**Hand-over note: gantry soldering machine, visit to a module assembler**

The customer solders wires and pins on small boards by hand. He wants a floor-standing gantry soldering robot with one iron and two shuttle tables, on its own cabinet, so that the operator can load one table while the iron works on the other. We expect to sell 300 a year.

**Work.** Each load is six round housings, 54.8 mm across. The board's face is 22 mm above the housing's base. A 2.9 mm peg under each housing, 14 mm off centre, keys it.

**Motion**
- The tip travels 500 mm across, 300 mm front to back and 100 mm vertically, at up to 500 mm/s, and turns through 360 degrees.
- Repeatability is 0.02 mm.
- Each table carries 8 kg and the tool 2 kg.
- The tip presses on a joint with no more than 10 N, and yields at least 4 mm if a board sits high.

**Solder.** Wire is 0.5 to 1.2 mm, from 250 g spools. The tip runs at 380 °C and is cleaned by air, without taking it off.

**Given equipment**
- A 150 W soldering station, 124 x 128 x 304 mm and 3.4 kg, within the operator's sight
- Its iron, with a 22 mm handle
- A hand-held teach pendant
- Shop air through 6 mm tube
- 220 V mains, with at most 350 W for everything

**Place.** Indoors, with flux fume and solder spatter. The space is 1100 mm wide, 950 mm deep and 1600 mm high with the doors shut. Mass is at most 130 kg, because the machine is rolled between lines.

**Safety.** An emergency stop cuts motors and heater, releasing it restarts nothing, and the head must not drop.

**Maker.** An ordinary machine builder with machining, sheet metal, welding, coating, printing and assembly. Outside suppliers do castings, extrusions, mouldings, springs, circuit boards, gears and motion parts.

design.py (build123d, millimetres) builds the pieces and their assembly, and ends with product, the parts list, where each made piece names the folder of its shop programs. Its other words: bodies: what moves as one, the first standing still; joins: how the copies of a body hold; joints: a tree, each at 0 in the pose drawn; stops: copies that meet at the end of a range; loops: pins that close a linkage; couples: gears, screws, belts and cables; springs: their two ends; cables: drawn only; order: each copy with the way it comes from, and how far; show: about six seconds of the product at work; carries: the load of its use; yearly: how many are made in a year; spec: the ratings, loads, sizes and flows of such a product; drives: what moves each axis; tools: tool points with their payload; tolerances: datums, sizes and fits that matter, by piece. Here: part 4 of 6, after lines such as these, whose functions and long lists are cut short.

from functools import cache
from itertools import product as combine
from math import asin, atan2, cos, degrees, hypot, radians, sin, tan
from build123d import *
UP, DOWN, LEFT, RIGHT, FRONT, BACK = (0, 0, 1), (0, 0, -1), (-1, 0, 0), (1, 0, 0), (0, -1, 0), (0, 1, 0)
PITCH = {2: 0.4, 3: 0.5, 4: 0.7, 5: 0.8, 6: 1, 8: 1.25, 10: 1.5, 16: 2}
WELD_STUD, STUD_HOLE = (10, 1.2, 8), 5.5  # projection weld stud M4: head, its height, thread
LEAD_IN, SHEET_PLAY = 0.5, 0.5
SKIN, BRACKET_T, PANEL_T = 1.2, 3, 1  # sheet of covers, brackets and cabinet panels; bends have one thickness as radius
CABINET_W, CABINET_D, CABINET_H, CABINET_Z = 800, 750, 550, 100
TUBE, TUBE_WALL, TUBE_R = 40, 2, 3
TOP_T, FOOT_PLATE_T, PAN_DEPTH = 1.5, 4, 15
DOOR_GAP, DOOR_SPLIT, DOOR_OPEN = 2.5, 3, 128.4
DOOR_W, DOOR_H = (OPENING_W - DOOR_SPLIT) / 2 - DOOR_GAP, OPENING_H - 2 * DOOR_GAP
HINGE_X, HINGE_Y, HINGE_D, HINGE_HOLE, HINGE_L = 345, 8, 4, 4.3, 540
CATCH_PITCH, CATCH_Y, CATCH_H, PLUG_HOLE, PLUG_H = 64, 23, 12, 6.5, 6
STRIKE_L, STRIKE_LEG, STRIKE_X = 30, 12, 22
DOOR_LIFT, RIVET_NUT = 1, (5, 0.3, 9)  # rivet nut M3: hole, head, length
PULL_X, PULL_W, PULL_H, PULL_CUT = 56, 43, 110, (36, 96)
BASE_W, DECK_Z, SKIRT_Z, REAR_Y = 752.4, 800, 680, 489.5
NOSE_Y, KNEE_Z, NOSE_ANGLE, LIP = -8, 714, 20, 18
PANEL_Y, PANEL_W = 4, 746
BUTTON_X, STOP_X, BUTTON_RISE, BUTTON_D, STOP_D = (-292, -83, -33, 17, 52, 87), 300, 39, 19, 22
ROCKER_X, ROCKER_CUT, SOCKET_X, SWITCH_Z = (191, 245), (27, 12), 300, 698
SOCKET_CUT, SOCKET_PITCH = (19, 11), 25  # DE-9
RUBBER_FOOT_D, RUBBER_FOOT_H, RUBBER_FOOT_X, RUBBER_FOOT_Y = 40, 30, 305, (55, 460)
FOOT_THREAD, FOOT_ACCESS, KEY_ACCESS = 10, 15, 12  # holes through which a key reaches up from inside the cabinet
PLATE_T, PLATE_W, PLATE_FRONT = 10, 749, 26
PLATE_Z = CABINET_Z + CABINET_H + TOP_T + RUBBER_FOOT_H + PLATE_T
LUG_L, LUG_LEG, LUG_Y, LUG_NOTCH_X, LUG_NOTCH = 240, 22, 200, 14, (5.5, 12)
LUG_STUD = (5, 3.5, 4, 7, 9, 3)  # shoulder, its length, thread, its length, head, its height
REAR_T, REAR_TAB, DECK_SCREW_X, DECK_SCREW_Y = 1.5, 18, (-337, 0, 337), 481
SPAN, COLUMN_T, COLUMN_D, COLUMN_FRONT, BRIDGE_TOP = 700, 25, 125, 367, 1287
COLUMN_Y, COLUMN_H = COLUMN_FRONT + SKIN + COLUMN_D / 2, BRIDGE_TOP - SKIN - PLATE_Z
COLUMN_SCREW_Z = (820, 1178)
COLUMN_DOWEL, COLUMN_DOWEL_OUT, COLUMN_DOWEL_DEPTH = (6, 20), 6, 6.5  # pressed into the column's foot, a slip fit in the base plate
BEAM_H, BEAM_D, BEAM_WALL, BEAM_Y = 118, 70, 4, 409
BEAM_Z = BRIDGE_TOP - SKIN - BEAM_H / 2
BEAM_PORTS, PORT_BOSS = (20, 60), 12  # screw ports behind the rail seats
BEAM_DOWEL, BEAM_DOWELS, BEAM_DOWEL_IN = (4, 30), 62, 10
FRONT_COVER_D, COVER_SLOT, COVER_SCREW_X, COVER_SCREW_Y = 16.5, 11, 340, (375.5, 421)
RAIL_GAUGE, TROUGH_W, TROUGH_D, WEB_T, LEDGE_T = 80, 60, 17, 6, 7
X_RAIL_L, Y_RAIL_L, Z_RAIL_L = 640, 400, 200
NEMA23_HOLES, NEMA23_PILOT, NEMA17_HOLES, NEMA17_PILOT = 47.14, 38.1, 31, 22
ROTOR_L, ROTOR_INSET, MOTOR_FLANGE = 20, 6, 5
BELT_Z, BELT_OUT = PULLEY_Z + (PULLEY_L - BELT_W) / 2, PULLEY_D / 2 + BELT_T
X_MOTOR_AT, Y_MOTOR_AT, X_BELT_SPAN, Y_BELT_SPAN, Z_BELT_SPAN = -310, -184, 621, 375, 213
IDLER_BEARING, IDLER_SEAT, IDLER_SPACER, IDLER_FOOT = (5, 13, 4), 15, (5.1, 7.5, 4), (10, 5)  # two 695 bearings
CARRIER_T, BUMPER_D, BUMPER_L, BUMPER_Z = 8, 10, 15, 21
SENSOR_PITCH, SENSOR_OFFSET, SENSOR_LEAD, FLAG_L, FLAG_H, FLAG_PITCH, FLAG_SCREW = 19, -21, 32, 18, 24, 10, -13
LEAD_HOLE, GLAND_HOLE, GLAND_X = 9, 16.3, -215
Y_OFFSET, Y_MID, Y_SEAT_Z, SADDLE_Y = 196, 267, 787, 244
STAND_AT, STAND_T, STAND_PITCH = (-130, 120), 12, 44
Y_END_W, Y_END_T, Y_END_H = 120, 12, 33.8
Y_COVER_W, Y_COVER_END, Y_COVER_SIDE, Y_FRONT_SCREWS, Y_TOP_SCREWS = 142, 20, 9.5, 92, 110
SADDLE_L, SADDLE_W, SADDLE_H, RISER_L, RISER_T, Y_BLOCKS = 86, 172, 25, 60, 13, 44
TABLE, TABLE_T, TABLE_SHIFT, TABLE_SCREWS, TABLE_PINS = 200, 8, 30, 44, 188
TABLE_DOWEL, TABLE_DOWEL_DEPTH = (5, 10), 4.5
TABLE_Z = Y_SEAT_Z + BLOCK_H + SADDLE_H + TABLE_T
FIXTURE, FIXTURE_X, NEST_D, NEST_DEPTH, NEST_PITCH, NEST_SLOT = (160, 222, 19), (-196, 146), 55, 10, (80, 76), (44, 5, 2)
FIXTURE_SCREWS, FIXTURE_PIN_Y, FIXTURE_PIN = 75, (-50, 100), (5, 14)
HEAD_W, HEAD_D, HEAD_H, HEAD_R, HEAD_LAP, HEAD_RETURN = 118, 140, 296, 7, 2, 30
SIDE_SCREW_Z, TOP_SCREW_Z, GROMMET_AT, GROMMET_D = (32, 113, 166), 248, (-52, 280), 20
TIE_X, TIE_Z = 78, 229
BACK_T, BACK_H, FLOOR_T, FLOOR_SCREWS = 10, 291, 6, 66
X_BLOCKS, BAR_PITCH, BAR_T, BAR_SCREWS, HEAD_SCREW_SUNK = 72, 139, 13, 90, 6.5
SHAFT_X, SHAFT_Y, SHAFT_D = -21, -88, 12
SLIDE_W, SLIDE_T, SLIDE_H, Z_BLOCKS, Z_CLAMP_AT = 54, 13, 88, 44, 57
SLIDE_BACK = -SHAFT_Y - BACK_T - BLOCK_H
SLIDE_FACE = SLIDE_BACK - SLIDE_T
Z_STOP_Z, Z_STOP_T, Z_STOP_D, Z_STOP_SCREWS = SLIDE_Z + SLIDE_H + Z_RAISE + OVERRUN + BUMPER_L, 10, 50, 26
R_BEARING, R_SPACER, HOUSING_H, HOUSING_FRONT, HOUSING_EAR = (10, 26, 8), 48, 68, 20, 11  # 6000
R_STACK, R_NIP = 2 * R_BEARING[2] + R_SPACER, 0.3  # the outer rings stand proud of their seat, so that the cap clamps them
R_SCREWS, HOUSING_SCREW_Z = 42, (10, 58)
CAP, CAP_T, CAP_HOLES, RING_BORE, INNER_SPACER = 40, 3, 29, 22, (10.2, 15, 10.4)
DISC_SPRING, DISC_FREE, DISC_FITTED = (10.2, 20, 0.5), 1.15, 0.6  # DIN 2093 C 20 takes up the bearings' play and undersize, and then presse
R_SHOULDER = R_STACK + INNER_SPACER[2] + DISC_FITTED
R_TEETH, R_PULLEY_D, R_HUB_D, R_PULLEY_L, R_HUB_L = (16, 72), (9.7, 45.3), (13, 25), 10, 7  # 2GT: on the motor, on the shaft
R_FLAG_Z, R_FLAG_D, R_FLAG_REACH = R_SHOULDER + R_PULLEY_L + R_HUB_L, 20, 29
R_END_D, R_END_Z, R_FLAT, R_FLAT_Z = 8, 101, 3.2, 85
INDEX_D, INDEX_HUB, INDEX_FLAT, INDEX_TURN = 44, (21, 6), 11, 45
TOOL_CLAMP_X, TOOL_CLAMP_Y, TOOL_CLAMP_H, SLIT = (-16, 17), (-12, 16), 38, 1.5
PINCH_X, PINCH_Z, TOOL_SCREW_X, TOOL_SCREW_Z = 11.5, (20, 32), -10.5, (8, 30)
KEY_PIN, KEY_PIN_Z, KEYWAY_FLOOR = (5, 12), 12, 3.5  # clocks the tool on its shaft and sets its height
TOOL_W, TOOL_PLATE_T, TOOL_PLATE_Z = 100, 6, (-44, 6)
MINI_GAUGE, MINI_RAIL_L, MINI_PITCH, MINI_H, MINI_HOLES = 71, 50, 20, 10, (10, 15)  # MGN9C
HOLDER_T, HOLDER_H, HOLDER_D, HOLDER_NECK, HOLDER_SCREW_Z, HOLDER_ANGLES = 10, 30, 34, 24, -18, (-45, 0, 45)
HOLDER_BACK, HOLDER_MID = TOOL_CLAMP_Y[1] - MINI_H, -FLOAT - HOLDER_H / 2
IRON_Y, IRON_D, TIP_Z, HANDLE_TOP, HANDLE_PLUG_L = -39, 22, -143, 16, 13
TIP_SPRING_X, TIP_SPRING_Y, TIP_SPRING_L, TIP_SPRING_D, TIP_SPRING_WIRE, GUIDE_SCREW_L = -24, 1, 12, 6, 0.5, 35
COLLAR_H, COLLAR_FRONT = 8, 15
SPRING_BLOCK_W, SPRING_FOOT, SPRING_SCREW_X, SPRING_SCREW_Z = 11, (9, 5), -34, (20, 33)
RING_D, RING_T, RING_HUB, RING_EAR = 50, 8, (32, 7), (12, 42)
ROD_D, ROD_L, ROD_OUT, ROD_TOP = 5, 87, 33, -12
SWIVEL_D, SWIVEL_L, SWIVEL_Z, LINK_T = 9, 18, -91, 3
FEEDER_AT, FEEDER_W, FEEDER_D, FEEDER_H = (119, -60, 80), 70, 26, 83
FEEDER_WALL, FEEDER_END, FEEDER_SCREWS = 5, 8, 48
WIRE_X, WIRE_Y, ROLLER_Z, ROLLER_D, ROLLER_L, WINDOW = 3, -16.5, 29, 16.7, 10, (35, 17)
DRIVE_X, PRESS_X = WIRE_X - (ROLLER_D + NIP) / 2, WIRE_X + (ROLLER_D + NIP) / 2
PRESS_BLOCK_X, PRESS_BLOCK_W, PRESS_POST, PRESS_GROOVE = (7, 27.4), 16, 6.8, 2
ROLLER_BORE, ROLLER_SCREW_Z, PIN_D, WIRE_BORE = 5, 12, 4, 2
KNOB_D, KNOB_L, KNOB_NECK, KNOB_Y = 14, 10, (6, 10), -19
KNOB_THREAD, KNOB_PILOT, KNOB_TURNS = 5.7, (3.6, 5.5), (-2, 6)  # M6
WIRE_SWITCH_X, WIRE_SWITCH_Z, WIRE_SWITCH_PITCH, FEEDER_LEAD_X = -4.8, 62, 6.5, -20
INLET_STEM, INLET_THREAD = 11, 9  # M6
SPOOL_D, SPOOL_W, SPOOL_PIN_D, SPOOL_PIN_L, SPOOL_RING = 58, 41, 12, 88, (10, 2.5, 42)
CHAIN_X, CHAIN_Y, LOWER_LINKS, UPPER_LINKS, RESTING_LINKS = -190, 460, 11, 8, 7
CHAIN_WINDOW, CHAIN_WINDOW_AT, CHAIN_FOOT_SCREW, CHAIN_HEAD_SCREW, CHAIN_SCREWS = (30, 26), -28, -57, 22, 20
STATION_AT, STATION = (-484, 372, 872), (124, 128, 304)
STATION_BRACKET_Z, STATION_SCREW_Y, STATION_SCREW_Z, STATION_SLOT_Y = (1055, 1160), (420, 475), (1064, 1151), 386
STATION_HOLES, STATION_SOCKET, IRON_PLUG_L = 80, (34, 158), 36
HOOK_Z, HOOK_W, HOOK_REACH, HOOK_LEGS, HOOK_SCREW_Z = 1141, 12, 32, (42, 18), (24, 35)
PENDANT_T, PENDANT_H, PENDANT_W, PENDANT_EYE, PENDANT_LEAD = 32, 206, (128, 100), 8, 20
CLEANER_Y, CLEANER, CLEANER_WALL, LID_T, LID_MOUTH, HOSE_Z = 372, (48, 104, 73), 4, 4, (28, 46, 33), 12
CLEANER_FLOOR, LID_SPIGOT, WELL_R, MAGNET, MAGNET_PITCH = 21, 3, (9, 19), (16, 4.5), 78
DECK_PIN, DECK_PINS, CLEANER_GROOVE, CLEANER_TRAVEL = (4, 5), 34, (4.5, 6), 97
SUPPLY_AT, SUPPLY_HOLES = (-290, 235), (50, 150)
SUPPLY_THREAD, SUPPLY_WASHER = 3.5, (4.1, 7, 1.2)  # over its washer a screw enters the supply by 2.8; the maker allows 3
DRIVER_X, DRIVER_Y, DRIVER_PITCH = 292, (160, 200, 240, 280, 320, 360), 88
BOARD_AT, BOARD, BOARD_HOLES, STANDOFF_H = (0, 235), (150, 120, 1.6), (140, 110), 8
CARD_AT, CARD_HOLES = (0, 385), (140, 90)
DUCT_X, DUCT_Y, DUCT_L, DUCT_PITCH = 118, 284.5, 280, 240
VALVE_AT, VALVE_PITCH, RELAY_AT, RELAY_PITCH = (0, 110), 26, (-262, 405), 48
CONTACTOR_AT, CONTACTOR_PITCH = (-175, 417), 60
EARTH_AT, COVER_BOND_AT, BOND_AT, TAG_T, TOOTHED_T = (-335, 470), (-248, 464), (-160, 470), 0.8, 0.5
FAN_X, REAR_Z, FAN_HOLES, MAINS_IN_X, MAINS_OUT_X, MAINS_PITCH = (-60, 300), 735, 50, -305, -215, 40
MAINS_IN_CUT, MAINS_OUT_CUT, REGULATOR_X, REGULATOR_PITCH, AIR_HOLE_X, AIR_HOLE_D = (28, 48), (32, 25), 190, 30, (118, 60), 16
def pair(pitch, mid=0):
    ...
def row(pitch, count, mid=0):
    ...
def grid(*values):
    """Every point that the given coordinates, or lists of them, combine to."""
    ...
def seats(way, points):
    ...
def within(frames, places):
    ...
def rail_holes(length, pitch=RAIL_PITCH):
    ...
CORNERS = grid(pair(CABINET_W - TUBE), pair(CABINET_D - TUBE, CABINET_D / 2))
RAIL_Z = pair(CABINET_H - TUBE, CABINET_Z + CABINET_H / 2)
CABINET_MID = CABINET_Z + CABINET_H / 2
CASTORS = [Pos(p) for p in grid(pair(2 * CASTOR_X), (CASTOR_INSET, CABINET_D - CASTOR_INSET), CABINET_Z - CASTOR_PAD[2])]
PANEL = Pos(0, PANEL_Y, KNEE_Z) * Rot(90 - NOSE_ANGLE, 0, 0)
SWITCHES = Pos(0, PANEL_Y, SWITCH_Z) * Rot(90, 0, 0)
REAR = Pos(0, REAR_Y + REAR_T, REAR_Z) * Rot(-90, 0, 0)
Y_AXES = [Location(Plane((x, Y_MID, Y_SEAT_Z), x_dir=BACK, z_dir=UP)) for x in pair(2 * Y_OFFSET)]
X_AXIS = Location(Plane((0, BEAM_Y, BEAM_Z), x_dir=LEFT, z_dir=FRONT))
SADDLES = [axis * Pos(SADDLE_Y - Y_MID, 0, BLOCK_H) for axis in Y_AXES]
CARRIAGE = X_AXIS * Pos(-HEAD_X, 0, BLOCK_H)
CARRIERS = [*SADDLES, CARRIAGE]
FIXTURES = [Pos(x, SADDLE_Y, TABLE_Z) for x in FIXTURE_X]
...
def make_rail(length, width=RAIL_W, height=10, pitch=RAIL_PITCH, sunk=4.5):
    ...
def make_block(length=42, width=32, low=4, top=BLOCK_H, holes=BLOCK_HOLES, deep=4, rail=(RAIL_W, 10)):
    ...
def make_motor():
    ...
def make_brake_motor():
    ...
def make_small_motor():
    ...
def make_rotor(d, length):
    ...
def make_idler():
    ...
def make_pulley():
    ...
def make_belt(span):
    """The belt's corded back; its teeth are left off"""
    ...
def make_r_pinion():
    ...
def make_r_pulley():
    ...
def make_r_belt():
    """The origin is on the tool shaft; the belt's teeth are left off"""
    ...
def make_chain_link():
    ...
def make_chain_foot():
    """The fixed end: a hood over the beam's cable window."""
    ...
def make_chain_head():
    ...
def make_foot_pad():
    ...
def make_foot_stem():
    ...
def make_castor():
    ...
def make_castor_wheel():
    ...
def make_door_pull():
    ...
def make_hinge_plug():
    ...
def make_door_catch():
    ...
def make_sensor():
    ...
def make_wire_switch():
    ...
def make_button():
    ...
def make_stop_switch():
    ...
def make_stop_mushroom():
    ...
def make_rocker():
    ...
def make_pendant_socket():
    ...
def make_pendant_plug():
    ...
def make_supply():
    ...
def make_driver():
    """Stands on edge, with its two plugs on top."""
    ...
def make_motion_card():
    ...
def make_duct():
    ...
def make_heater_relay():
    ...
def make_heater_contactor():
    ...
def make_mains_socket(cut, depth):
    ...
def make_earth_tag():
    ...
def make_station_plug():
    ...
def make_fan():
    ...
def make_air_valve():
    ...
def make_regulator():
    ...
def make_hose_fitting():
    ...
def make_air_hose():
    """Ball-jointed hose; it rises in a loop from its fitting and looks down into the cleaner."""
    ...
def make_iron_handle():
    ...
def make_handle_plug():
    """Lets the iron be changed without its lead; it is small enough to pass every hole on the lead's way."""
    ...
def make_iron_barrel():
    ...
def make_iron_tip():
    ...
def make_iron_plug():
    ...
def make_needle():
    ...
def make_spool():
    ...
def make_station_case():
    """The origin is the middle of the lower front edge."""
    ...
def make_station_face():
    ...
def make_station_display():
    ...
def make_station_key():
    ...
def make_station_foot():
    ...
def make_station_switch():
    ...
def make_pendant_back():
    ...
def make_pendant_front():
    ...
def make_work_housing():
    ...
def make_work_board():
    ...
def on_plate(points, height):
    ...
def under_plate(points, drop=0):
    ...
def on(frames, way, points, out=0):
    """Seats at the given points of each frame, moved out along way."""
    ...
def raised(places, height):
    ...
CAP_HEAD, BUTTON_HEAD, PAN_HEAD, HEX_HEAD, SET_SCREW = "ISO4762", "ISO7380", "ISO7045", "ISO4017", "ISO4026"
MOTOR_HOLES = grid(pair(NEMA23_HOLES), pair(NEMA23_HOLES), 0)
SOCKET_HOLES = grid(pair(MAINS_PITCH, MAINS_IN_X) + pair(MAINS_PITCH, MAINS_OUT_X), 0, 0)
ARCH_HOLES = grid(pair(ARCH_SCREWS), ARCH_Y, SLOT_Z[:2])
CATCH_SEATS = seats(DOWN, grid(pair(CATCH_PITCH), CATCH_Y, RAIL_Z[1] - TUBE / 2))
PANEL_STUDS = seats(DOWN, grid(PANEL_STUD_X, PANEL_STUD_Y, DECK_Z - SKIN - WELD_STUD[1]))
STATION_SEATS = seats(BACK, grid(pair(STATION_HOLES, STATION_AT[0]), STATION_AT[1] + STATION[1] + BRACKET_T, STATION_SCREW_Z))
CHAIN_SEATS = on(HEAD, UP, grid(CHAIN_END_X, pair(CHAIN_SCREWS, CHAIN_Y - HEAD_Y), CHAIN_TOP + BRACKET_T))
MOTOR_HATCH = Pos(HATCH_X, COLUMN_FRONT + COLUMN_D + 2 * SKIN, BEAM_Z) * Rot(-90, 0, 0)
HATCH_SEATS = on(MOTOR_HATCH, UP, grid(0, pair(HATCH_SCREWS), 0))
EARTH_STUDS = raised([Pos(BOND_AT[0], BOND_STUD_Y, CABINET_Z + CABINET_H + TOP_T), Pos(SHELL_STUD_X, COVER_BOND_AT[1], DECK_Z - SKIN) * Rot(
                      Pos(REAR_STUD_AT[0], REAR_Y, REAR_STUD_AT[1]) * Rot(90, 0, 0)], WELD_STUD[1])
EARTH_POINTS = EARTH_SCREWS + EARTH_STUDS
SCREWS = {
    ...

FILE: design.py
    "End block screw": (CAP_HEAD, 4, 35, on(Y_ENDS + X_ENDS, UP, grid(0, pair(RAIL_GAUGE), Y_END_H - 5))),
    "Y cover screw": (PAN_HEAD, 4, 10, on(Y_ENDS[::2], LEFT, grid(-Y_END_T / 2, pair(Y_FRONT_SCREWS), BUMPER_Z), SKIN)),
    "Y cover top screw": (PAN_HEAD, 3, 6, on(Y_ENDS[1::2], UP, grid(0, pair(Y_TOP_SCREWS), Y_END_H), SKIN)),
    "Table screw": (CAP_HEAD, 4, 10, on(SADDLES, UP, grid(pair(TABLE_SCREWS), pair(SADDLE_W - RISER_T), SADDLE_H + TABLE_T - 4.5))),

    "Fixture screw": (CAP_HEAD, 4, 12, on(FIXTURES, UP, grid(pair(FIXTURE_SCREWS), 0, FIXTURE[2] - NEST_DEPTH - 4.5))),
    "Beam screw": (CAP_HEAD, 6, 30, [s for way in (LEFT, RIGHT) for s in on(X_AXIS, way, grid(way[0] * SPAN / 2, pair(RAIL_GAUGE), [-z for z in BEAM_PORTS]), COLUMN_T - 8)]),
    "Beam cover screw": (BUTTON_HEAD, 3, 6, [s for way in (UP, DOWN) for s in seats(way, grid(pair(2 * COVER_SCREW_X), COVER_SCREW_Y, BEAM_Z + way[2] * (BEAM_H / 2 + SKIN)))]),
    "Hatch screw": (BUTTON_HEAD, 3, 6, raised(HATCH_SEATS, SKIN)),
    "Column cover screw": (PAN_HEAD, 4, 8, [s for way in (FRONT, BACK) for s in seats(way, grid(pair(SPAN + COLUMN_T), COLUMN_Y + way[1] * (COLUMN_D / 2 + SKIN), COLUMN_SCREW_Z))]),
    "Head screw": (CAP_HEAD, 5, 40, on(HEAD, FRONT, grid(pair(BAR_SCREWS), HEAD_SCREW_SUNK - BACK_T, BAR_Z))),
    "Floor screw": (BUTTON_HEAD, 4, 12, on(HEAD, DOWN, grid(pair(FLOOR_SCREWS), -BACK_T / 2, 0))),
    "Z stop screw": (CAP_HEAD, 4, 20, on(HEAD, BACK, grid(pair(Z_STOP_SCREWS, SHAFT_X), 0, Z_STOP_Z + Z_STOP_T / 2))),
    "Housing screw": (CAP_HEAD, 4, 16, on(SLIDE, BACK, grid(pair(R_SCREWS), SLIDE_BACK - 4.5, HOUSING_SCREW_Z))),
    "Mount screw": (CAP_HEAD, 3, 8, on(SLIDE, UP, grid(pair(CAP_HOLES), pair(CAP_HOLES), HOUSING_H + BRACKET_T))),
    "Cap screw": (CAP_HEAD, 3, 10, on(SPINDLE, DOWN, grid(pair(CAP_HOLES), pair(CAP_HOLES), -CAP_T))),
    "R motor screw": (CAP_HEAD, 3, 8, on(SMALL_MOTORS[0], UP, grid(pair(NEMA17_HOLES), pair(NEMA17_HOLES), BRACKET_T))),
    "R pinion screw": (SET_SCREW, 3, 4, on(R_PULLEYS[0], RIGHT, [(2, 0, R_PULLEY_L + R_HUB_L / 2)], 4)),
    "R pulley screw": (SET_SCREW, 4, 8, on(R_PULLEYS[1], BACK, [(0, R_FLAT, R_PULLEY_L + R_HUB_L / 2)], 8)),
    "Index screw": (SET_SCREW, 3, 4, on(INDEX, FRONT, [(0, -R_HUB_D[0] / 2, -INDEX_HUB[1] / 2)], 3.99)),
    "Feed motor screw": (CAP_HEAD, 3, 10, on(FEEDER, FRONT, FEED_MOTOR_HOLES)),
    "Head cover screw": (BUTTON_HEAD, 3, 6, on(HEAD, LEFT, grid(-HEAD_W / 2, -BACK_T / 2, SIDE_SCREW_Z), SKIN) + on(HEAD, RIGHT, grid(HEAD_W / 2, -BACK_T / 2, SIDE_SCREW_Z[:2]), SKIN)),
    "Head cover top screw": (PAN_HEAD, 4, 8, on(HEAD, LEFT, [(-HEAD_W / 2, -BACK_T / 2, TOP_SCREW_Z)], SKIN)),
    "Feeder bracket screw": (BUTTON_HEAD, 3, 10, on(HEAD, RIGHT, [(HEAD_W / 2, -BACK_T / 2, SIDE_SCREW_Z[2])], SKIN + BRACKET_T)),
    "Feeder bracket top screw": (PAN_HEAD, 4, 10, on(HEAD, RIGHT, [(HEAD_W / 2, -BACK_T / 2, TOP_SCREW_Z)], SKIN + BRACKET_T)),
    "Chain bracket screw": (CAP_HEAD, 4, 10, on(HEAD, BACK, CHAIN_BRACKET_HOLES, BRACKET_T)),
    "Chain foot screw": (BUTTON_HEAD, 3, 8, seats(UP, grid(CHAIN_X + CHAIN_FOOT_SCREW, pair(CHAIN_SCREWS, CHAIN_Y), BRIDGE_TOP + 2.5))),
    "Chain head screw": (BUTTON_HEAD, 3, 12, on(CHAIN_SEATS, DOWN, [(0, 0, -BRACKET_T)], 2.5)),
    "Pinch screw": (CAP_HEAD, 4, 20, on(TOOL, FRONT, grid(PINCH_X, TOOL_CLAMP_Y[0] + 4.5, PINCH_Z))),
    "Tool plate screw": (CAP_HEAD, 4, 12, on(TOOL, BACK, grid(TOOL_SCREW_X, TOOL_CLAMP_Y[1] + TOOL_PLATE_T, TOOL_SCREW_Z))),
    "Mini rail screw": (CAP_HEAD, 3, 8, on(MINI_RAILS, UP, grid(rail_holes(MINI_RAIL_L, MINI_PITCH), 0, 3))),
    "Holder screw": (CAP_HEAD, 3, 8, on(TOOL, FRONT, HOLDER_HOLES, -4.5)),
    "Spring block screw": (CAP_HEAD, 3, 10, on(TOOL, FRONT, grid(SPRING_SCREW_X, TOOL_CLAMP_Y[1] - SPRING_FOOT[1], SPRING_SCREW_Z))),
    "Collar screw": (CAP_HEAD, 4, 14, on(SPRING_GUIDE, FRONT, [(0, -2, COLLAR_H / 2)], 14)),
    "Iron screw": (SET_SCREW, 4, 5, on([IRON * Rot(0, 0, a) for a in HOLDER_ANGLES], FRONT, [(0, -IRON_D / 2, HOLDER_SCREW_Z)], 4.98)),
    "Ring screw": (SET_SCREW, 3, 5, on(RING, BACK, [(0, IRON_D / 2, RING_T + RING_HUB[1] / 2)], 4.98)),
    "Rod screw": (CAP_HEAD, 3, 8, on(RING, FRONT, [(0, -ROD_OUT - ROD_D / 2, RING_T / 2)], 8)),
    "Swivel screw": (CAP_HEAD, 3, 8, on(SWIVELS, UP, [(0, 0, ROD_D / 2)], 8)),
    "Link screw": (CAP_HEAD, 3, 8, on(SWIVELS, DOWN, [(0, 0, -SWIVEL_L / 2)], LINK_T)),
    "Roller screw": (SET_SCREW, 3, 5, on(ROLLERS[0], RIGHT, [(ROLLER_BORE / 2 - 0.5, 0, ROLLER_SCREW_Z)], 5)),
    "Wire switch screw": (CAP_HEAD, 2, 10, on(FEEDER, FRONT, grid(WIRE_SWITCH_X, -FEEDER_WALL, pair(WIRE_SWITCH_PITCH, WIRE_SWITCH_Z)), 5.8)),
    "Feeder cover screw": (BUTTON_HEAD, 3, 10, on(FEEDER, DOWN, grid(pair(FEEDER_SCREWS), -FEEDER_D / 2, -SKIN - BRACKET_T))),
    "Feeder screw": (BUTTON_HEAD, 3, 8, on(FEEDER, UP, grid(pair(FEEDER_SCREWS), -FEEDER_D / 2, FEEDER_H + BRACKET_T))),
    "Arch screw": (BUTTON_HEAD, 3, 12, on(FEEDER, FRONT, ARCH_HOLES)),
    "Spool pin screw": (CAP_HEAD, 5, 10, on(SPOOL, DOWN, [(0, 0, -BRACKET_T)])),
    "Spool end screw": (CAP_HEAD, 5, 8, on(SPOOL, UP, [(0, 0, SPOOL_PIN_L)])),
    "Station bracket screw": (BUTTON_HEAD, 5, 12, seats(LEFT, grid(-BASE_W / 2 - BRACKET_T, STATION_SCREW_Y, STATION_SCREW_Z))),
    "Station screw": (PAN_HEAD, 4, 10, raised(STATION_SEATS, TOOTHED_T)),
    "Hook screw": (BUTTON_HEAD, 4, 10, seats(RIGHT, grid(BASE_W / 2 + BRACKET_T, COLUMN_Y, [HOOK_Z + z for z in HOOK_SCREW_Z]))),
}
PENDANT = Pos(BASE_W / 2 + BRACKET_T, COLUMN_Y, HOOK_Z + BRACKET_T - PENDANT_EYE)
HOSE = Pos(0, CLEANER_Y, DECK_Z + HOSE_Z) * Rot(90, 0, 0)
BUTTONS = [PANEL * Pos(x, BUTTON_RISE, 0) for x in BUTTON_X]
STOP = PANEL * Pos(STOP_X, BUTTON_RISE, 0)
NESTS = within(FIXTURES, [Pos(x, 0, FIXTURE[2] - NEST_DEPTH) for x in pair(NEST_PITCH[0])])
IDLER_BEARINGS = within(IDLERS, [Pos(0, 0, z) for z in (0, IDLER_SEAT - IDLER_BEARING[2])])
GLAND = Pos(GLAND_X, COLUMN_FRONT + COLUMN_D + 2 * SKIN, BEAM_Z) * Rot(-90, 0, 0)
IRON_PLUG = Pos(STATION_AT) * Pos(STATION_SOCKET[0], STATION[1], STATION_SOCKET[1]) * Rot(-90, 0, 0)
AIR_FITTING = Pos(0, CLEANER_Y + CLEANER[1], DECK_Z + HOSE_Z) * Rot(-90, 0, 0)
R_BEARINGS = [SPINDLE * Pos(0, 0, z) for z in (0, R_BEARING[2] + R_SPACER)]
WIRE_OUTLET = FEEDER * Pos(WIRE_X, WIRE_Y, -SKIN - BRACKET_T) * Rot(180, 0, 0)
CLEANER_BOX = Pos(0, CLEANER_Y, DECK_Z)
CABLE_TIE = HEAD * Pos(TIE_X, GROMMET_AT[0], TIE_Z) * Rot(0, 0, 90)


def placed(piece, places):
    return [place * piece for place in places]


def screws(name):
    *size, places = SCREWS[name]
    return placed(make_screw(*size), places)


if __name__ == "__main__":
    assembly = Compound(children=[
        *placed(make_foot_plate(), [Pos(x, y, CABINET_Z) for x, y in CORNERS]),  # Foot plate
        *placed(make_nut(16, 24, 13), [Pos(x, y, CABINET_Z + FOOT_PLATE_T) for x, y in CORNERS]),  # Weld nut
        *placed(make_post(), [Pos(x, y, CABINET_MID + FOOT_PLATE_T / 2) for x, y in CORNERS]),  # Post
        Pos(0, TUBE / 2, RAIL_Z[0]) * make_sill(),  # Sill-1
        Pos(0, TUBE / 2, RAIL_Z[1]) * make_lintel(),  # Lintel-1
        *placed(make_rear_rail(), [Pos(0, CABINET_D - TUBE / 2, z) for z in RAIL_Z]),  # Rear rail
        *placed(make_side_rail(), [Pos(p) * Rot(0, 0, 90) for p in grid(pair(CABINET_W - TUBE), CABINET_D / 2, RAIL_Z)]),  # Side rail
        *placed(make_bearer(), [Pos(x, CABINET_D / 2, RAIL_Z[1]) * Rot(0, 0, 90) for x in pair(2 * RUBBER_FOOT_X)]),  # Bearer
        Pos(0, CABINET_D / 2, CABINET_Z + TUBE) * Rot(180, 0, 0) * make_floor_pan(),  # Floor pan-1
        *placed(make_side_pan(), [Pos(side * CABINET_W / 2, CABINET_D / 2, CABINET_MID) * Rot(0, -90 * side, 0) for side in (-1, 1)]),  # Side pan
        Pos(0, CABINET_D, CABINET_MID) * Rot(90, 0, 0) * make_rear_pan(),  # Rear pan-1
        Pos(0, CABINET_D / 2, CABINET_Z + CABINET_H) * make_cabinet_top(),  # Cabinet top-1
        *placed(make_castor_pad(), CASTORS),  # Castor pad
        *placed(make_castor(), CASTORS),  # Castor
        *placed(make_castor_wheel(), within(CASTORS, [Pos(36, 0, -57.5) * Rot(90, 0, 0)])),  # Castor wheel
        *placed(make_foot_pad(), [Pos(x, y, 0) for x, y in CORNERS]),  # Foot pad
        *placed(make_foot_stem(), [Pos(x, y, 0) for x, y in CORNERS]),  # Foot stem
        *placed(make_nut(16, 24, 8), [Pos(x, y, CABINET_Z - 8) for x, y in CORNERS]),  # Foot nut
        Pos(-(DOOR_W + DOOR_SPLIT) / 2, 0, CABINET_MID) * Rot(-90, 0, 0) * make_left_door(),  # Left door-1
        Pos((DOOR_W + DOOR_SPLIT) / 2, 0, CABINET_MID) * Rot(-90, 0, 0) * make_right_door(),  # Right door-1
        *placed(make_door_strike(), [Pos(x, PAN_DEPTH, CABINET_MID + DOOR_H / 2 - SKIN) * Rot(180, 0, 0) for x in pair(2 * STRIKE_X)]),  # Door strike
        *placed(make_hinge_rod(), [Pos(x, HINGE_Y, CABINET_Z + PLUG_H) for x in pair(2 * HINGE_X)]),  # Hinge rod
        *placed(make_hinge_plug(), [Pos(x, HINGE_Y, CABINET_Z) for x in pair(2 * HINGE_X)]),  # Hinge plug
        *placed(make_sleeve(4.3, 9, DOOR_GAP), [Pos(x, HINGE_Y, CABINET_Z + TUBE) for x in pair(2 * HINGE_X)]),  # Door washer
        *placed(make_sleeve(4.3, 9, DOOR_GAP - DOOR_LIFT), [Pos(x, HINGE_Y, CABINET_MID + DOOR_H / 2) for x in pair(2 * HINGE_X)]),  # Door top washer
        Pos(PULL_X, 0, CABINET_MID) * Rot(90, 0, 0) * make_door_pull(),  # Door pull-1
        *placed(make_rivet_nut(), CATCH_SEATS),  # Catch nut
        Pos(0, CATCH_Y, RAIL_Z[1] - TUBE / 2 - RIVET_NUT[1]) * make_door_catch(),  # Door catch-1
        Pos(0, 0, PLATE_Z) * make_base_plate(),  # Base plate-1
        *placed(make_stud_mount(RUBBER_FOOT_D, RUBBER_FOOT_H, 8, PLATE_T, FOOT_THREAD), under_plate(FEET)),  # Rubber foot
        Pos(0, 0, DECK_Z) * make_base_shell(),  # Base shell-1
        *placed(make_shell_lug(), [Pos(0, LUG_Y, PLATE_Z) * Rot(0, 0, turn) * Pos(SKIN - BASE_W / 2, 0, 0) for turn in (0, 180)]),  # Shell lug
        Pos(0, PANEL_Y, KNEE_Z) * make_front_panel(),  # Front panel-1
        *placed(make_shoulder_screw(*LUG_STUD), on_plate(LUG_HOLES, 0)),  # Lug stud
        *placed(make_plain_pin(*DECK_PIN), on(CLEANER_BOX, UP, grid(pair(DECK_PINS), (CLEANER[1] - CLEANER_TRAVEL) / 2, 0))),  # Deck pin
        *placed(make_clinch_nut(3), seats(DOWN, grid(DECK_SCREW_X, DECK_SCREW_Y, DECK_Z - SKIN - REAR_T))),  # Deck nut
        *placed(make_weld_stud(), PANEL_STUDS),  # Panel stud
        *placed(make_flange_nut(), raised(PANEL_STUDS, SKIN)),  # Panel nut
        Pos(0, REAR_Y, REAR_Z) * make_rear_panel(),  # Rear panel-1
        *placed(make_button(), BUTTONS),  # Button
        *placed(make_nut(BUTTON_D, 22, 3), raised(BUTTONS, -SKIN - 3)),  # Button nut
        STOP * make_stop_switch(),  # Stop switch-1
        STOP * make_stop_mushroom(),  # Stop mushroom-1
        STOP * Pos(0, 0, -SKIN - 6) * make_nut(STOP_D, 27, 6),  # Stop nut-1
        *placed(make_rocker(), [SWITCHES * Pos(x, 0, 0) for x in ROCKER_X]),  # Rocker
        SWITCHES * Pos(SOCKET_X, 0, 0) * make_pendant_socket(),  # Pendant socket-1
        SWITCHES * Pos(SOCKET_X, 0, 6) * make_pendant_plug(),  # Pendant plug-1
        *placed(make_standoff(6), [SWITCHES * Pos(x, 0, 0) for x in pair(SOCKET_PITCH, SOCKET_X)]),  # Jack post
        Pos(*SUPPLY_AT, PLATE_Z) * make_supply(),  # Supply-1
        *placed(make_sleeve(*SUPPLY_WASHER), under_plate(SUPPLY_SCREWS)),  # Supply washer
        *placed(make_driver(), [Pos(DRIVER_X, y, PLATE_Z) for y in DRIVER_Y]),  # Driver
        *placed(make_standoff(STANDOFF_H), on_plate(STANDOFFS, 0)),  # Standoff
        Pos(*BOARD_AT, PLATE_Z + STANDOFF_H) * make_interface_board(),  # Interface board-1
        Pos(*CARD_AT, PLATE_Z + STANDOFF_H) * make_motion_card(),  # Motion card-1
        *placed(make_duct(), [Pos(x, DUCT_Y, PLATE_Z) for x in pair(2 * DUCT_X)]),  # Duct
        Pos(*RELAY_AT, PLATE_Z) * make_heater_relay(),  # Heater relay-1
        Pos(*CONTACTOR_AT, PLATE_Z) * make_heater_contactor(),  # Heater contactor-1
        *placed(make_earth_tag(), EARTH_POINTS),  # Earth tag
        *placed(make_sleeve(4.3, 8, TOOTHED_T), raised(EARTH_POINTS, TAG_T) + STATION_SEATS),  # Toothed washer
        *placed(make_weld_stud(), EARTH_STUDS),  # Earth stud
        *placed(make_nut(4, 7, 3.2), raised(EARTH_STUDS, TAG_T + TOOTHED_T)),  # Earth nut
        Pos(*VALVE_AT, PLATE_Z) * make_air_valve(),  # Air valve-1
        *placed(make_fan(), [REAR * Pos(x, 0, -REAR_T - 15) for x in FAN_X]),  # Fan
        REAR * Pos(MAINS_IN_X, 0, 0) * make_mains_socket(MAINS_IN_CUT, 28),  # Mains inlet-1
        REAR * Pos(MAINS_OUT_X, 0, 0) * make_mains_socket(MAINS_OUT_CUT, 28),  # Station outlet-1
        *placed(make_lock_nut(), on(REAR, DOWN, SOCKET_HOLES, REAR_T)),  # Socket nut
        REAR * Pos(MAINS_OUT_X, 0, 0) * make_station_plug(),  # Station plug-1
        Pos(REGULATOR_X, REAR_Y + REAR_T, REAR_Z) * make_regulator(),  # Regulator-1
        *placed(make_grommet(REAR_T, AIR_HOLE_D), [REAR * Pos(x, 0, 0) for x in AIR_HOLE_X]),  # Air grommet
        *placed(make_grommet(SKIN, GROMMET_D), on(HEAD, RIGHT, [(HEAD_W / 2 + SKIN, *GROMMET_AT)])),  # Grommet
        GLAND * make_gland(),  # Gland-1
        GLAND * Pos(0, 0, -SKIN - 5) * make_nut(16, 22, 5),  # Gland nut-1
        CABLE_TIE * make_cable_tie(),  # Cable tie-1
        Pos(-(SPAN + COLUMN_T) / 2, COLUMN_Y, PLATE_Z) * make_left_column(),  # Left column-1
        Pos((SPAN + COLUMN_T) / 2, COLUMN_Y, PLATE_Z) * make_right_column(),  # Right column-1
        Pos(-(SPAN + COLUMN_T) / 2, COLUMN_Y, PLATE_Z) * make_left_column_cover(),  # Left column cover-1
        Pos((SPAN + COLUMN_T) / 2, COLUMN_Y, PLATE_Z) * make_right_column_cover(),  # Right column cover-1
        *placed(make_dowel(*COLUMN_DOWEL), on_plate(COLUMN_PINS, -COLUMN_DOWEL_OUT)),  # Column dowel
        X_AXIS * make_beam(),  # Beam-1
        *placed(make_dowel(*BEAM_DOWEL), [s for way in (LEFT, RIGHT) for s in on(X_AXIS, way, [(way[0] * SPAN / 2, *p) for p in BEAM_PINS], -BEAM_DOWEL_IN)]),  # Beam dowel
        Pos(0, COLUMN_FRONT, BEAM_Z) * Rot(-90, 0, 0) * make_beam_front_cover(),  # Beam front cover-1
        Pos(0, COLUMN_FRONT + COLUMN_D + 2 * SKIN, BEAM_Z) * Rot(90, 0, 0) * make_beam_rear_cover(),  # Beam rear cover-1
        *placed(make_clinch_nut(3), on(HATCH_SEATS, DOWN, [(0, 0, -SKIN)])),  # Hatch nut
        MOTOR_HATCH * make_motor_hatch(),  # Motor hatch-1
        *placed(make_x_end_block(), X_ENDS),  # X end block
        *placed(make_y_stand(), [Pos(x, Y_MID + y, PLATE_Z) for x, y in grid(pair(2 * Y_OFFSET), STAND_AT)]),  # Y stand
        *placed(make_y_channel(), Y_AXES),  # Y channel
        *placed(make_y_end_block(), Y_ENDS),  # Y end block
        *placed(make_y_cover(), [Pos(x, Y_MID + SHEET_PLAY / 2, Y_SEAT_Z + Y_END_H + SKIN) * Rot(180, 0, 0) for x in pair(2 * Y_OFFSET)]),  # Y cover
        *placed(make_rail(Y_RAIL_L), within(Y_AXES, [Pos(0, y, 0) for y in pair(RAIL_GAUGE)])),  # Y rail
        *placed(make_rail(X_RAIL_L), [X_AXIS * Pos(0, y, 0) for y in pair(RAIL_GAUGE)]),  # X rail
        Z_RAIL * make_rail(Z_RAIL_L),  # Z rail-1
        *placed(make_block(), BLOCKS),  # Guide block
        *placed(make_motor(), MOTORS[:3]),  # Motor
        MOTORS[3] * make_brake_motor(),  # Z motor-1
        *placed(make_nut(4, 7, 3.2), on(DRIVES[:2] + DRIVES[3:], DOWN, MOTOR_HOLES, MOTOR_FLANGE)),  # Motor nut
        *placed(make_nut_bar(), [DRIVES[2] * Pos(0, y, WEB_T) for y in pair(NEMA23_HOLES)]),  # Nut bar
        *placed(make_rotor(8, 21), DRIVES[:3]),  # Rotor
        DRIVES[3] * make_rotor(8, 21),  # Z rotor-1
        *placed(make_pulley(), DRIVES),  # Pulley
        *placed(make_belt(Y_BELT_SPAN), DRIVES[:2]),  # Y belt
        DRIVES[2] * make_belt(X_BELT_SPAN),  # X belt-1
        DRIVES[3] * make_belt(Z_BELT_SPAN),  # Z belt-1
        *placed(make_idler(), IDLERS),  # Idler
        *placed(make_inner_ring(*IDLER_BEARING), IDLER_BEARINGS),  # Idler inner ring
        *placed(make_outer_ring(*IDLER_BEARING), IDLER_BEARINGS),  # Idler outer ring
        *placed(make_idler_foot(), raised(IDLERS, -IDLER_FOOT[1])),  # Idler foot
        *placed(make_idler_spacer(), raised(IDLERS, IDLER_SEAT)),  # Idler spacer
        *placed(make_idler_sleeve(), raised(IDLERS, IDLER_BEARING[2])),  # Idler sleeve
        *placed(make_belt_anchor(), within(CLAMPS, [Pos(0, BELT_OUT, 0)])),  # Belt anchor
        *placed(make_belt_clamp(), within(CLAMPS, [Pos(0, BELT_OUT, 0)])),  # Belt clamp
        *placed(make_sensor(), SENSORS),  # Home sensor
        *placed(make_grommet(WEB_T, LEAD_HOLE), within(SENSORS[:3], [Pos(SENSOR_LEAD, 0, 0)])),  # Sensor grommet
        *placed(make_home_flag(), within(CARRIERS, [Pos(0, SENSOR_OFFSET, 0)])),  # Home flag
        *placed(make_stud_mount(BUMPER_D, BUMPER_L, 4, 6), BUMPERS),  # Bumper
        *placed(make_saddle(), SADDLES),  # Saddle

        *placed(make_dowel(*TABLE_DOWEL), on(SADDLES, UP, grid(0, pair(SADDLE_W - RISER_T), SADDLE_H - 6))),  # Table dowel
        *placed(make_table(), [Pos(x, SADDLE_Y + TABLE_SHIFT, TABLE_Z) for x in pair(2 * Y_OFFSET)]),  # Table
        *placed(make_fixture(), FIXTURES),  # Fixture
        *placed(make_dowel(*FIXTURE_PIN), on(FIXTURES, UP, grid(0, FIXTURE_PIN_Y, -TABLE_T))),  # Fixture dowel
        *placed(make_work_housing(), NESTS),  # Work housing
        *placed(make_work_board(), NESTS),  # Work board
        CARRIAGE * make_carriage(),  # Carriage-1
        *placed(make_carriage_bar(), [CARRIAGE * Pos(0, y, CARRIER_T) for y in pair(BAR_PITCH)]),  # Carriage bar
        *placed(make_dowel(6, 45), on(CARRIAGE, UP, grid(0, pair(BAR_PITCH), 1))),  # Head dowel
        HEAD * make_back_plate(),  # Back plate-1
        HEAD * make_head_floor(),  # Head floor-1
        HEAD * make_head_cover(),  # Head cover-1
        HEAD * Pos(HEAD_W / 2, 0, 0) * make_head_cover_side(),  # Head cover side-1
        HEAD * Pos(0, 0, HEAD_H) * make_head_cover_top(),  # Head cover top-1
        HEAD * Pos(SHAFT_X, -BACK_T, Z_STOP_Z) * make_z_stop(),  # Z stop-1
        *placed(make_spring_post(), SPRING_POSTS),  # Spring post
        Z_SPRING * make_z_spring(),  # Z spring-1
        SLIDE * make_z_slide(),  # Z slide-1
        SLIDE * Pos(-SLIDE_W / 2, SLIDE_FACE + SLIDE_T / 2, Z_CLAMP_AT) * Rot(0, -90, 0) * make_z_flag(),  # Z flag-1
        SLIDE * make_r_housing(),  # R housing-1
        SPINDLE * Pos(0, 0, -CAP_T) * make_bearing_cap(),  # Bearing cap-1
        *placed(make_inner_ring(*R_BEARING), R_BEARINGS),  # R inner ring
        *placed(make_outer_ring(*R_BEARING), R_BEARINGS),  # R outer ring
        SPINDLE * Pos(0, 0, R_BEARING[2]) * make_outer_spacer(),  # Outer spacer-1
        SPINDLE * make_tool_shaft(),  # Tool shaft-1
        SPINDLE * Pos(0, 0, R_STACK) * make_inner_spacer(),  # Inner spacer-1
        SPINDLE * Pos(0, 0, R_SHOULDER - (DISC_FITTED + DISC_FREE) / 2) * make_disc_spring(),  # Disc spring-1
        R_PULLEYS[1] * make_r_pulley(),  # R pulley-1
        SPINDLE * Pos(0, 0, R_FLAG_Z) * make_r_flag(),  # R flag-1
        SPINDLE * Pos(0, 0, R_FLAG_Z + SKIN) * make_nut(R_END_D, 13, 6.5),  # Shaft nut-1
        R_PULLEYS[0] * make_r_pinion(),  # R pinion-1
        R_PULLEYS[1] * make_r_belt(),  # R belt-1
        INDEX * make_index_flag(),  # Index flag-1
        SLIDE * Pos(0, 0, HOUSING_H) * make_r_motor_mount(),  # R motor mount-1
        *placed(make_small_motor(), SMALL_MOTORS),  # Small motor
        *placed(make_rotor(5, 24), [SMALL_MOTORS[0] * Rot(0, 0, -90), SMALL_MOTORS[1] * Rot(0, 0, 180)]),  # Small rotor
        LINKS[0] * make_chain_foot(),  # Chain foot-1
        *placed(make_chain_link(), LINKS[:-1]),  # Chain link
        LINKS[-1] * make_chain_head(),  # Chain head-1
        HEAD * Pos(0, 0, CHAIN_TOP) * make_chain_bracket(),  # Chain bracket-1
        *placed(make_lock_nut(), CHAIN_SEATS),  # Chain nut
        TOOL * make_shaft_clamp(),  # Shaft clamp-1
        TOOL * Pos(0, TOOL_CLAMP_Y[1], KEY_PIN_Z) * Rot(90, 0, 0) * make_dowel(*KEY_PIN),  # Key pin-1
        TOOL * Pos(0, TOOL_CLAMP_Y[1], 0) * make_tool_plate(),  # Tool plate-1
        *placed(make_rail(MINI_RAIL_L, 9, 6.5, MINI_PITCH, 3.5), MINI_RAILS),  # Mini rail
        *placed(make_block(29, 20, 2, MINI_H, MINI_HOLES, 3, (9, 6.5)), [TOOL * Pos(x, TOOL_CLAMP_Y[1], HOLDER_MID) * UPRIGHT for x in pair(MINI_GAUGE)]),  # Mini block
        TOOL * make_iron_holder(),  # Iron holder-1
        SPRING_GUIDE * make_spring_block(),  # Spring block-1
        SPRING_GUIDE * make_spring_collar(),  # Spring collar-1
        TIP_SPRING * make_tip_spring(),  # Tip spring-1
        SPRING_GUIDE * make_shoulder_screw(4, GUIDE_SCREW_L, 3, 4, 7, 3),  # Spring guide-1
        IRON * make_iron_handle(),  # Iron handle-1
        IRON * Pos(0, 0, HANDLE_TOP) * make_handle_plug(),  # Handle plug-1
        IRON * make_iron_barrel(),  # Iron barrel-1
        IRON * make_iron_tip(),  # Iron tip-1
        RING * make_guide_ring(),  # Guide ring-1
        IRON * Pos(0, -ROD_OUT, ROD_TOP) * make_guide_rod(),  # Guide rod-1
        *placed(make_swivel(), SWIVELS),  # Swivel
        GUIDE_LINK * make_guide_link(),  # Guide link-1
        NEEDLE * make_needle(),  # Needle-1
        FEEDER * make_feeder_body(),  # Feeder body-1
        FEEDER * make_feeder_cover(),  # Feeder cover-1
        FEEDER * Pos(0, 0, -SKIN - BRACKET_T) * make_feeder_foot(),  # Feeder foot-1
        FEEDER * Pos(PRESS_X, PRESS_GROOVE - FEEDER_WALL, ROLLER_Z) * Rot(90, 0, 0) * make_pressure_block(),  # Pressure block-1
        ROLLERS[1] * make_roller_pin(),  # Roller pin-1
        *placed(make_feed_roller(), ROLLERS),  # Feed roller
        KNOB * make_feeder_knob(),  # Feeder knob-1
        PINCH_SPRING * make_pinch_spring(),  # Pinch spring-1
        FEEDER * Pos(WIRE_SWITCH_X, -FEEDER_WALL, WIRE_SWITCH_Z) * Rot(90, 0, 0) * make_wire_switch(),  # Wire switch-1
        *placed(make_grommet(FEEDER_WALL, LEAD_HOLE), on(FEEDER, BACK, [(FEEDER_LEAD_X, 0, WIRE_SWITCH_Z)])),  # Feeder grommet
        FEEDER * Pos(WIRE_X, WIRE_Y, FEEDER_H + BRACKET_T) * make_wire_inlet(),  # Wire inlet-1
        WIRE_OUTLET * make_fitting(6, 10, 4),  # Wire outlet-1
        FEEDER * make_spool_arch(),  # Spool arch-1
        FEEDER * make_feeder_bracket(),  # Feeder bracket-1
        *placed(make_lock_nut(), on(FEEDER, BACK, ARCH_HOLES, 2 * BRACKET_T)),  # Arch nut
        SPOOL * make_spool_pin(),  # Spool pin-1
        SPOOL * Pos(0, 0, 0.5) * make_spool(),  # Spool-1
        SPOOL * Pos(0, 0, SPOOL_RING[2] + SPOOL_RING[1] / 2) * make_o_ring(*SPOOL_RING[:2]),  # Spool ring-1
        Pos(-BASE_W / 2, COLUMN_FRONT, STATION_BRACKET_Z[0]) * make_station_bracket(),  # Station bracket-1
        Pos(STATION_AT) * make_station_case(),  # Station case-1
        Pos(STATION_AT) * make_station_face(),  # Station face-1
        IRON_PLUG * make_iron_plug(),  # Iron plug-1
        Pos(STATION_AT) * make_station_display(),  # Station display-1
        *placed(make_station_key(), on(Pos(STATION_AT), FRONT, grid(row(21, 3), 0, 194))),  # Station key
        Pos(STATION_AT) * Pos(31, 0, 110) * Rot(90, 0, 0) * make_station_switch(),  # Station switch-1
        *placed(make_station_foot(), on(Pos(STATION_AT), DOWN, grid(pair(STATION[0] - 20), pair(STATION[1] - 20, STATION[1] / 2), 0))),  # Station foot
        Pos(BASE_W / 2, COLUMN_Y, HOOK_Z) * make_pendant_hook(),  # Pendant hook-1
        PENDANT * make_pendant_back(),  # Pendant back-1
        PENDANT * make_pendant_front(),  # Pendant front-1
        CLEANER_BOX * make_cleaner_box(),  # Cleaner box-1
        CLEANER_BOX * Pos(0, 0, CLEANER[2]) * make_cleaner_lid(),  # Cleaner lid-1
        *placed(make_plain_pin(*MAGNET), on(CLEANER_BOX, DOWN, MAGNET_HOLES)),  # Cleaner magnet
        AIR_FITTING * make_fitting(10, 10, 6),  # Air fitting-1
        HOSE * make_hose_fitting(),  # Hose fitting-1
        HOSE * make_air_hose(),  # Air hose-1
        *screws("Castor bolt"),  # Castor bolt
        *screws("Catch screw"),  # Catch screw
        *screws("Column bolt"),  # Column bolt
        *screws("Stand screw"),  # Stand screw
        *screws("Supply screw"),  # Supply screw
        *screws("Foot bolt"),  # Foot bolt
        *screws("Front panel screw"),  # Front panel screw
        *screws("Rear panel screw"),  # Rear panel screw
        *screws("Deck screw"),  # Deck screw
        *screws("Driver screw"),  # Driver screw
        *screws("Board screw"),  # Board screw
        *screws("Duct screw"),  # Duct screw
        *screws("Relay screw"),  # Relay screw
        *screws("Earth screw"),  # Earth screw
        *screws("Valve screw"),  # Valve screw
        *screws("Fan screw"),  # Fan screw
        *screws("Socket screw"),  # Socket screw
        *screws("Regulator screw"),  # Regulator screw
        *screws("Idler screw"),  # Idler screw
        *screws("Pulley screw"),  # Pulley screw
        *screws("Motor screw"),  # Motor screw
        *screws("X motor screw"),  # X motor screw
        *screws("Z motor screw"),  # Z motor screw
        *screws("Clamp screw"),  # Clamp screw
        *screws("Anchor screw"),  # Anchor screw
        *screws("Z anchor screw"),  # Z anchor screw
        *screws("Sensor screw"),  # Sensor screw
        *screws("Flag screw"),  # Flag screw
        *screws("Y rail screw"),  # Y rail screw
        *screws("X rail screw"),  # X rail screw
        *screws("Z rail screw"),  # Z rail screw
        *screws("Saddle screw"),  # Saddle screw
        *screws("Carriage screw"),  # Carriage screw
        *screws("Slide screw"),  # Slide screw
        *screws("Channel screw"),  # Channel screw
        *screws("End block screw"),  # End block screw
        *screws("Y cover screw"),  # Y cover screw
        *screws("Y cover top screw"),  # Y cover top screw
        *screws("Table screw"),  # Table screw
        *screws("Fixture screw"),  # Fixture screw
        *screws("Beam screw"),  # Beam screw
        *screws("Beam cover screw"),  # Beam cover screw
        *screws("Hatch screw"),  # Hatch screw
        *screws("Column cover screw"),  # Column cover screw
        *screws("Head screw"),  # Head screw
        *screws("Floor screw"),  # Floor screw
        *screws("Z stop screw"),  # Z stop screw
        *screws("Housing screw"),  # Housing screw
        *screws("Mount screw"),  # Mount screw
        *screws("Cap screw"),  # Cap screw
        *screws("R motor screw"),  # R motor screw
        *screws("R pinion screw"),  # R pinion screw
        *screws("R pulley screw"),  # R pulley screw
        *screws("Index screw"),  # Index screw
        *screws("Feed motor screw"),  # Feed motor screw
        *screws("Head cover screw"),  # Head cover screw
        *screws("Head cover top screw"),  # Head cover top screw
        *screws("Feeder bracket screw"),  # Feeder bracket screw
        *screws("Feeder bracket top screw"),  # Feeder bracket top screw
        *screws("Chain bracket screw"),  # Chain bracket screw
        *screws("Chain foot screw"),  # Chain foot screw
        *screws("Chain head screw"),  # Chain head screw
        *screws("Pinch screw"),  # Pinch screw
        *screws("Tool plate screw"),  # Tool plate screw
        *screws("Mini rail screw"),  # Mini rail screw
        *screws("Holder screw"),  # Holder screw
        *screws("Spring block screw"),  # Spring block screw
        *screws("Collar screw"),  # Collar screw
        *screws("Iron screw"),  # Iron screw
        *screws("Ring screw"),  # Ring screw
        *screws("Rod screw"),  # Rod screw
        *screws("Swivel screw"),  # Swivel screw
        *screws("Link screw"),  # Link screw
        *screws("Roller screw"),  # Roller screw
        *screws("Wire switch screw"),  # Wire switch screw
        *screws("Feeder cover screw"),  # Feeder cover screw
        *screws("Feeder screw"),  # Feeder screw
        *screws("Arch screw"),  # Arch screw
        *screws("Spool pin screw"),  # Spool pin screw
        *screws("Spool end screw"),  # Spool end screw
        *screws("Station bracket screw"),  # Station bracket screw
        *screws("Station screw"),  # Station screw
        *screws("Hook screw"),  # Hook screw
    ])


# ---------------------------------------------------------------- parts list

WHITE, GREY, BLUE = "#e6e6ec paint", "#a4a4b0 paint", "#0b56aa paint"
SHEET, TUBING, PLATE, PROFILE, STAINLESS = "steel DC01", "mild steel S235", "aluminium 6061-T6", "aluminium 6063-T6", "stainless steel 303"


def made(material, finish, *names, **more):
    return {name: {"folder": name.lower().replace(" ", "_"), "material": material, "finish": finish, **more} for name in names}


def bought(what, material, finish, grams, threads=()):
    return {"bought": what, "material": material, "finish": finish, "grams": grams, **({"threads": list(threads)} if threads else {})}


def thread(male, m, way, points, length, pitch=None):
    return [{"male": male, "d": m, "pitch": pitch or PITCH[m], "from": p, "to": tuple(Vector(p) + Vector(way) * length)} for p in points]


def stud(m, length, pitch=None):
    return thread(True, m, DOWN, [(0, 0, 0)], length, pitch)


def nut_thread(m, length, pitch=None):
    return thread(False, m, UP, [(0, 0, 0)], length, pitch)


STEPPER = "stepper motor NEMA 23, 57 x 56, 1.8 deg, 1.2 N m, 2.8 A, 24 V"
BRAKE_STEPPER = "stepper motor NEMA 23, 57 x 45, 0.8 N m, 2.5 A, with power-off brake 1.5 N m, 24 V 4 W"
SMALL_STEPPER = "stepper motor NEMA 17, 42 x 48, 1.8 deg, 0.45 N m, 1.5 A, 24 V"
CASTOR, LEVELLER = "swivel castor 50 with brake, plate 90 x 62", "levelling foot 80, M16 x 100"
IRON_UNIT, STATION_UNIT = "soldering iron 150 W with temperature sensor", "soldering station 220 V 150 W, 50 to 500 C, with thermostat and thermal fuse"
STOP_UNIT, PENDANT_UNIT, HOSE_UNIT = "emergency stop 22 mm, mushroom 40, 2 NC", "teach pendant, RS422", "ball-jointed air hose 1/4 in, M10 x 1"
CHAIN = "drag chain 15 x 30, R43, with opening crossbars"

PIECES = {
    **made(TUBING, GREY, "Foot plate", "Post", "Sill", "Lintel", "Rear rail", "Side rail", "Bearer", "Castor pad"),
    **made(SHEET, GREY, "Floor pan", "Side pan", "Rear pan", "Cabinet top", "Left door", "Right door", "Door strike"),
    **made(SHEET, WHITE, "Base shell", "Shell lug", "Rear panel", "Left column cover", "Right column cover", "Y cover", "Head cover", "Head cover side",
           "Head cover top", "Chain bracket", "Feeder bracket", "Station bracket", "Pendant hook"),
    **made(SHEET, BLUE, "Front panel", "Beam front cover", "Beam rear cover", "Motor hatch"),
    **made(SHEET, "zinc steel", "Home flag", "Z flag", "R flag", "Bearing cap", "R motor mount"),
    **made(TUBING, "zinc steel", "Nut bar"),
    **made(PLATE, WHITE, "Left column", "Right column"),
    **made(PROFILE, "aluminium", "Beam", "Y channel"),
    **made(PLATE, "aluminium", "Base plate", "X end block", "Y stand", "Y end block", "Belt anchor", "Belt clamp", "Saddle", "Table", "Carriage",
           "Carriage bar", "Back plate", "Head floor", "Z stop", "Z slide", "R housing", "Index flag", "Shaft clamp", "Tool plate", "Iron holder",
           "Spring block", "Spring collar", "Guide ring", "Spool pin"),
    **made(PLATE, "aluminium", "Feeder body", threads=thread(False, 6, DOWN, [(WIRE_X, WIRE_Y, FEEDER_H)], FEEDER_END)
           + thread(False, KNOB_NECK[0], LEFT, [(FEEDER_W / 2, KNOB_Y, ROLLER_Z)], FEEDER_WALL)),
    **made(PLATE, "black paint", "Cleaner box", "Cleaner lid"),
    **made("aluminium 5052-H32", "aluminium", "Feeder cover", "Feeder foot", "Spool arch"),
    **made(STAINLESS, "stainless steel", "Hinge rod", "Idler foot", "Idler spacer", "Idler sleeve", "Inner spacer", "Outer spacer", "Guide rod", "Swivel", "Feed roller"),
    **made("stainless steel 304", "stainless steel", "Guide link", "Z spring", "Tip spring"),
    **made("spring steel", "steel", "Pinch spring"),
    **made(STAINLESS, "stainless steel", "Feeder knob", threads=thread(True, KNOB_NECK[0], UP, [(0, 0, -KNOB_THREAD)], 2 * KNOB_THREAD)),
    **made("brass C360", "brass", "Pressure block"),
    **made("phosphor bronze", "bronze", "Roller pin"),
    **made("alloy steel 42CrMo4", "chrome", "Tool shaft"),
    **made("PA6", "#f3e6d2 plastic", "Fixture"),
    **made("acetal (POM)", "white plastic", "Wire inlet", threads=thread(True, 6, UP, [(0, 0, -INLET_STEM)], INLET_THREAD)),
    **made("FR4", "green plastic", "Interface board"),
    **{name: {"bought": f"{standard} M{m}x{length}"} for name, (standard, m, length, _) in SCREWS.items()},
    "Foot nut": {"bought": "ISO4035 M16"},
    **{name: {"bought": "ISO4032 M4"} for name in ("Earth nut", "Motor nut")},
    **{name: {"bought": "ISO10511 M3"} for name in ("Arch nut", "Chain nut", "Socket nut")},
    **{name: {"bought": "CLINCH M3"} for name in ("Deck nut", "Hatch nut")},
    "Column dowel": {"bought": "ISO2338 6x20"},
    "Head dowel": {"bought": "ISO2338 6x45"},
    "Table dowel": {"bought": "ISO2338 5x10"},
    "Beam dowel": {"bought": "ISO2338 4x30"},
    "Fixture dowel": {"bought": "ISO2338 5x14"},
    "Key pin": {"bought": "ISO2338 5x12"},
    "Spool ring": {"bought": "ORING 10x2.5"},
    "Idler inner ring": {"bought": "BEARING 695"},
    "Idler outer ring": {"bought": "BEARING 695"},
    "R inner ring": {"bought": "BEARING 6000"},
    "R outer ring": {"bought": "BEARING 6000"},
    "Weld nut": bought("weld nut DIN 929 M16, unplated", TUBING, "steel", 28, nut_thread(16, 13)),
    "Castor": bought(CASTOR, "steel", "#5c666e paint", 380),
    "Castor wheel": bought(CASTOR, "PA6", "#3a2428 plastic", 55),
    "Foot pad": bought(LEVELLER, "PA6", "black plastic", 100),
    "Foot stem": bought(LEVELLER, "steel", "zinc steel", 190, thread(True, 16, UP, [(0, 0, 39)], 96)),
    "Door washer": bought("nylon spacer 4.3 x 9 x 2.5", "PA6", "white plastic", 0.2),
    "Door top washer": bought("nylon spacer 4.3 x 9 x 1.5", "PA6", "white plastic", 0.1),
    "Catch nut": {**bought("rivet nut M3 x 9, small head", "steel", "zinc steel", 1, thread(False, 3, DOWN, [(0, 0, -4)], RIVET_NUT[2] - 4)), "set": True},
    "Shaft nut": bought("bearing lock nut M8 x 1 with locking set screw", "steel", "blackened steel", 5, nut_thread(R_END_D, 6.5, 1)),
    "Disc spring": {**bought("disc spring DIN 2093 C 20, 20 x 10.2 x 0.5", "spring steel", "blackened steel", 0.9), "flexible": True},
    "Supply washer": bought("spring washer DIN 7980 4", "steel", "zinc steel", 0.2),
    "Lug stud": bought("shoulder screw 5 x 3.5, M4", "steel", "steel", 2.5, stud(*LUG_STUD[2:4])),
    "Deck pin": bought("plain weld pin 4 x 5, unplated", TUBING, WHITE, 0.5),
    "Cable tie": bought("cable tie 2.5 x 100", "PA6", "white plastic", 0.1),
    "Gland": bought("split cable gland M16 x 1.5", "PA6", "black plastic", 8, stud(16, 8, 1.5)),
    "Gland nut": bought("gland lock nut M16 x 1.5", "PA6", "black plastic", 1.2, nut_thread(16, 5, 1.5)),
    "Panel nut": bought("serrated flange nut DIN 6923 M4", "steel", "zinc steel", 1.5, nut_thread(4, 4.5)),
    "Panel stud": bought("weld stud M4 x 8, unplated", TUBING, "steel", 1, thread(True, 4, UP, [(0, 0, 0)], WELD_STUD[2])),
    "Cleaner magnet": bought("pot magnet 16 x 4.5, 60 N", "steel", "zinc steel", 7),
    "Hinge plug": bought("snap-in blanking plug 6.5", "PA6", "black plastic", 0.3),
    "Door pull": bought("snap-in flush pull 110 x 43", "ABS", "#858a98 plastic", 20),
    "Door catch": bought("double magnetic door catch, 2 x 40 N", "ABS", "white plastic", 25),
    "Rubber foot": bought("rubber mount 40 x 30 with steel stud and tapped steel insert M8", "rubber", "black rubber", 70,
                          stud(8, PLATE_T) + thread(False, 8, DOWN, [(0, 0, RUBBER_FOOT_H)], FOOT_THREAD)),
    "Bumper": bought("rubber buffer 10 x 15 with steel stud M4", "rubber", "black rubber", 2, stud(4, 6)),
    "Button": bought("metal push button 19 mm, 24 V", "stainless steel 304", "stainless steel", 16, stud(BUTTON_D, 18, 1)),
    "Button nut": bought("panel nut M19 x 1", "brass", "chrome", 3, nut_thread(BUTTON_D, 3, 1)),
    "Stop switch": bought(STOP_UNIT, "PA6", "#e09a28 plastic", 25, stud(STOP_D, 14, 1)),
    "Stop mushroom": bought(STOP_UNIT, "PA6", "#c83a44 plastic", 10),
    "Stop nut": bought("panel nut M22 x 1", "PA6", "black plastic", 2, nut_thread(STOP_D, 6, 1)),
    "Rocker": bought("snap-in rocker switch 30 x 16, 24 V", "PA6", "#7d879c plastic", 8),
    "Pendant socket": bought("DE-9 panel socket", "steel", "zinc steel", 8, thread(False, 3, DOWN, grid(pair(SOCKET_PITCH), 0, -SKIN), 5)),
    "Pendant plug": bought("moulded DE-9 plug with thumb screws", "PVC", "#e8862c plastic", 22, thread(True, 3, DOWN, grid(pair(SOCKET_PITCH), 0, 0), 2.5)),
    "Jack post": bought("D-sub jack post M3 x 6", "brass", "chrome", 1, stud(3, 6) + thread(False, 3, DOWN, [(0, 0, 6)], 4.5)),
    "Standoff": bought("hexagon spacer M3 x 8, male and female", "brass", "brass", 1.4, stud(3, 6) + thread(False, 3, DOWN, [(0, 0, STANDOFF_H)], 6.5)),
    "Supply": bought("power supply LRS-350-24, 220 V in, 24 V 14.6 A out", "aluminium", "aluminium", 760, thread(False, 4, UP, grid(pair(SUPPLY_HOLES[0]), pair(SUPPLY_HOLES[1]), 0), SUPPLY_THREAD)),
    "Driver": bought("microstep driver, 24 V, 4 A peak, plug terminals", "aluminium", "black paint", 200),
    "Motion card": bought("six-axis motion control card 24 V 4 W, RS422 and USB", "FR4", "green plastic", 120),
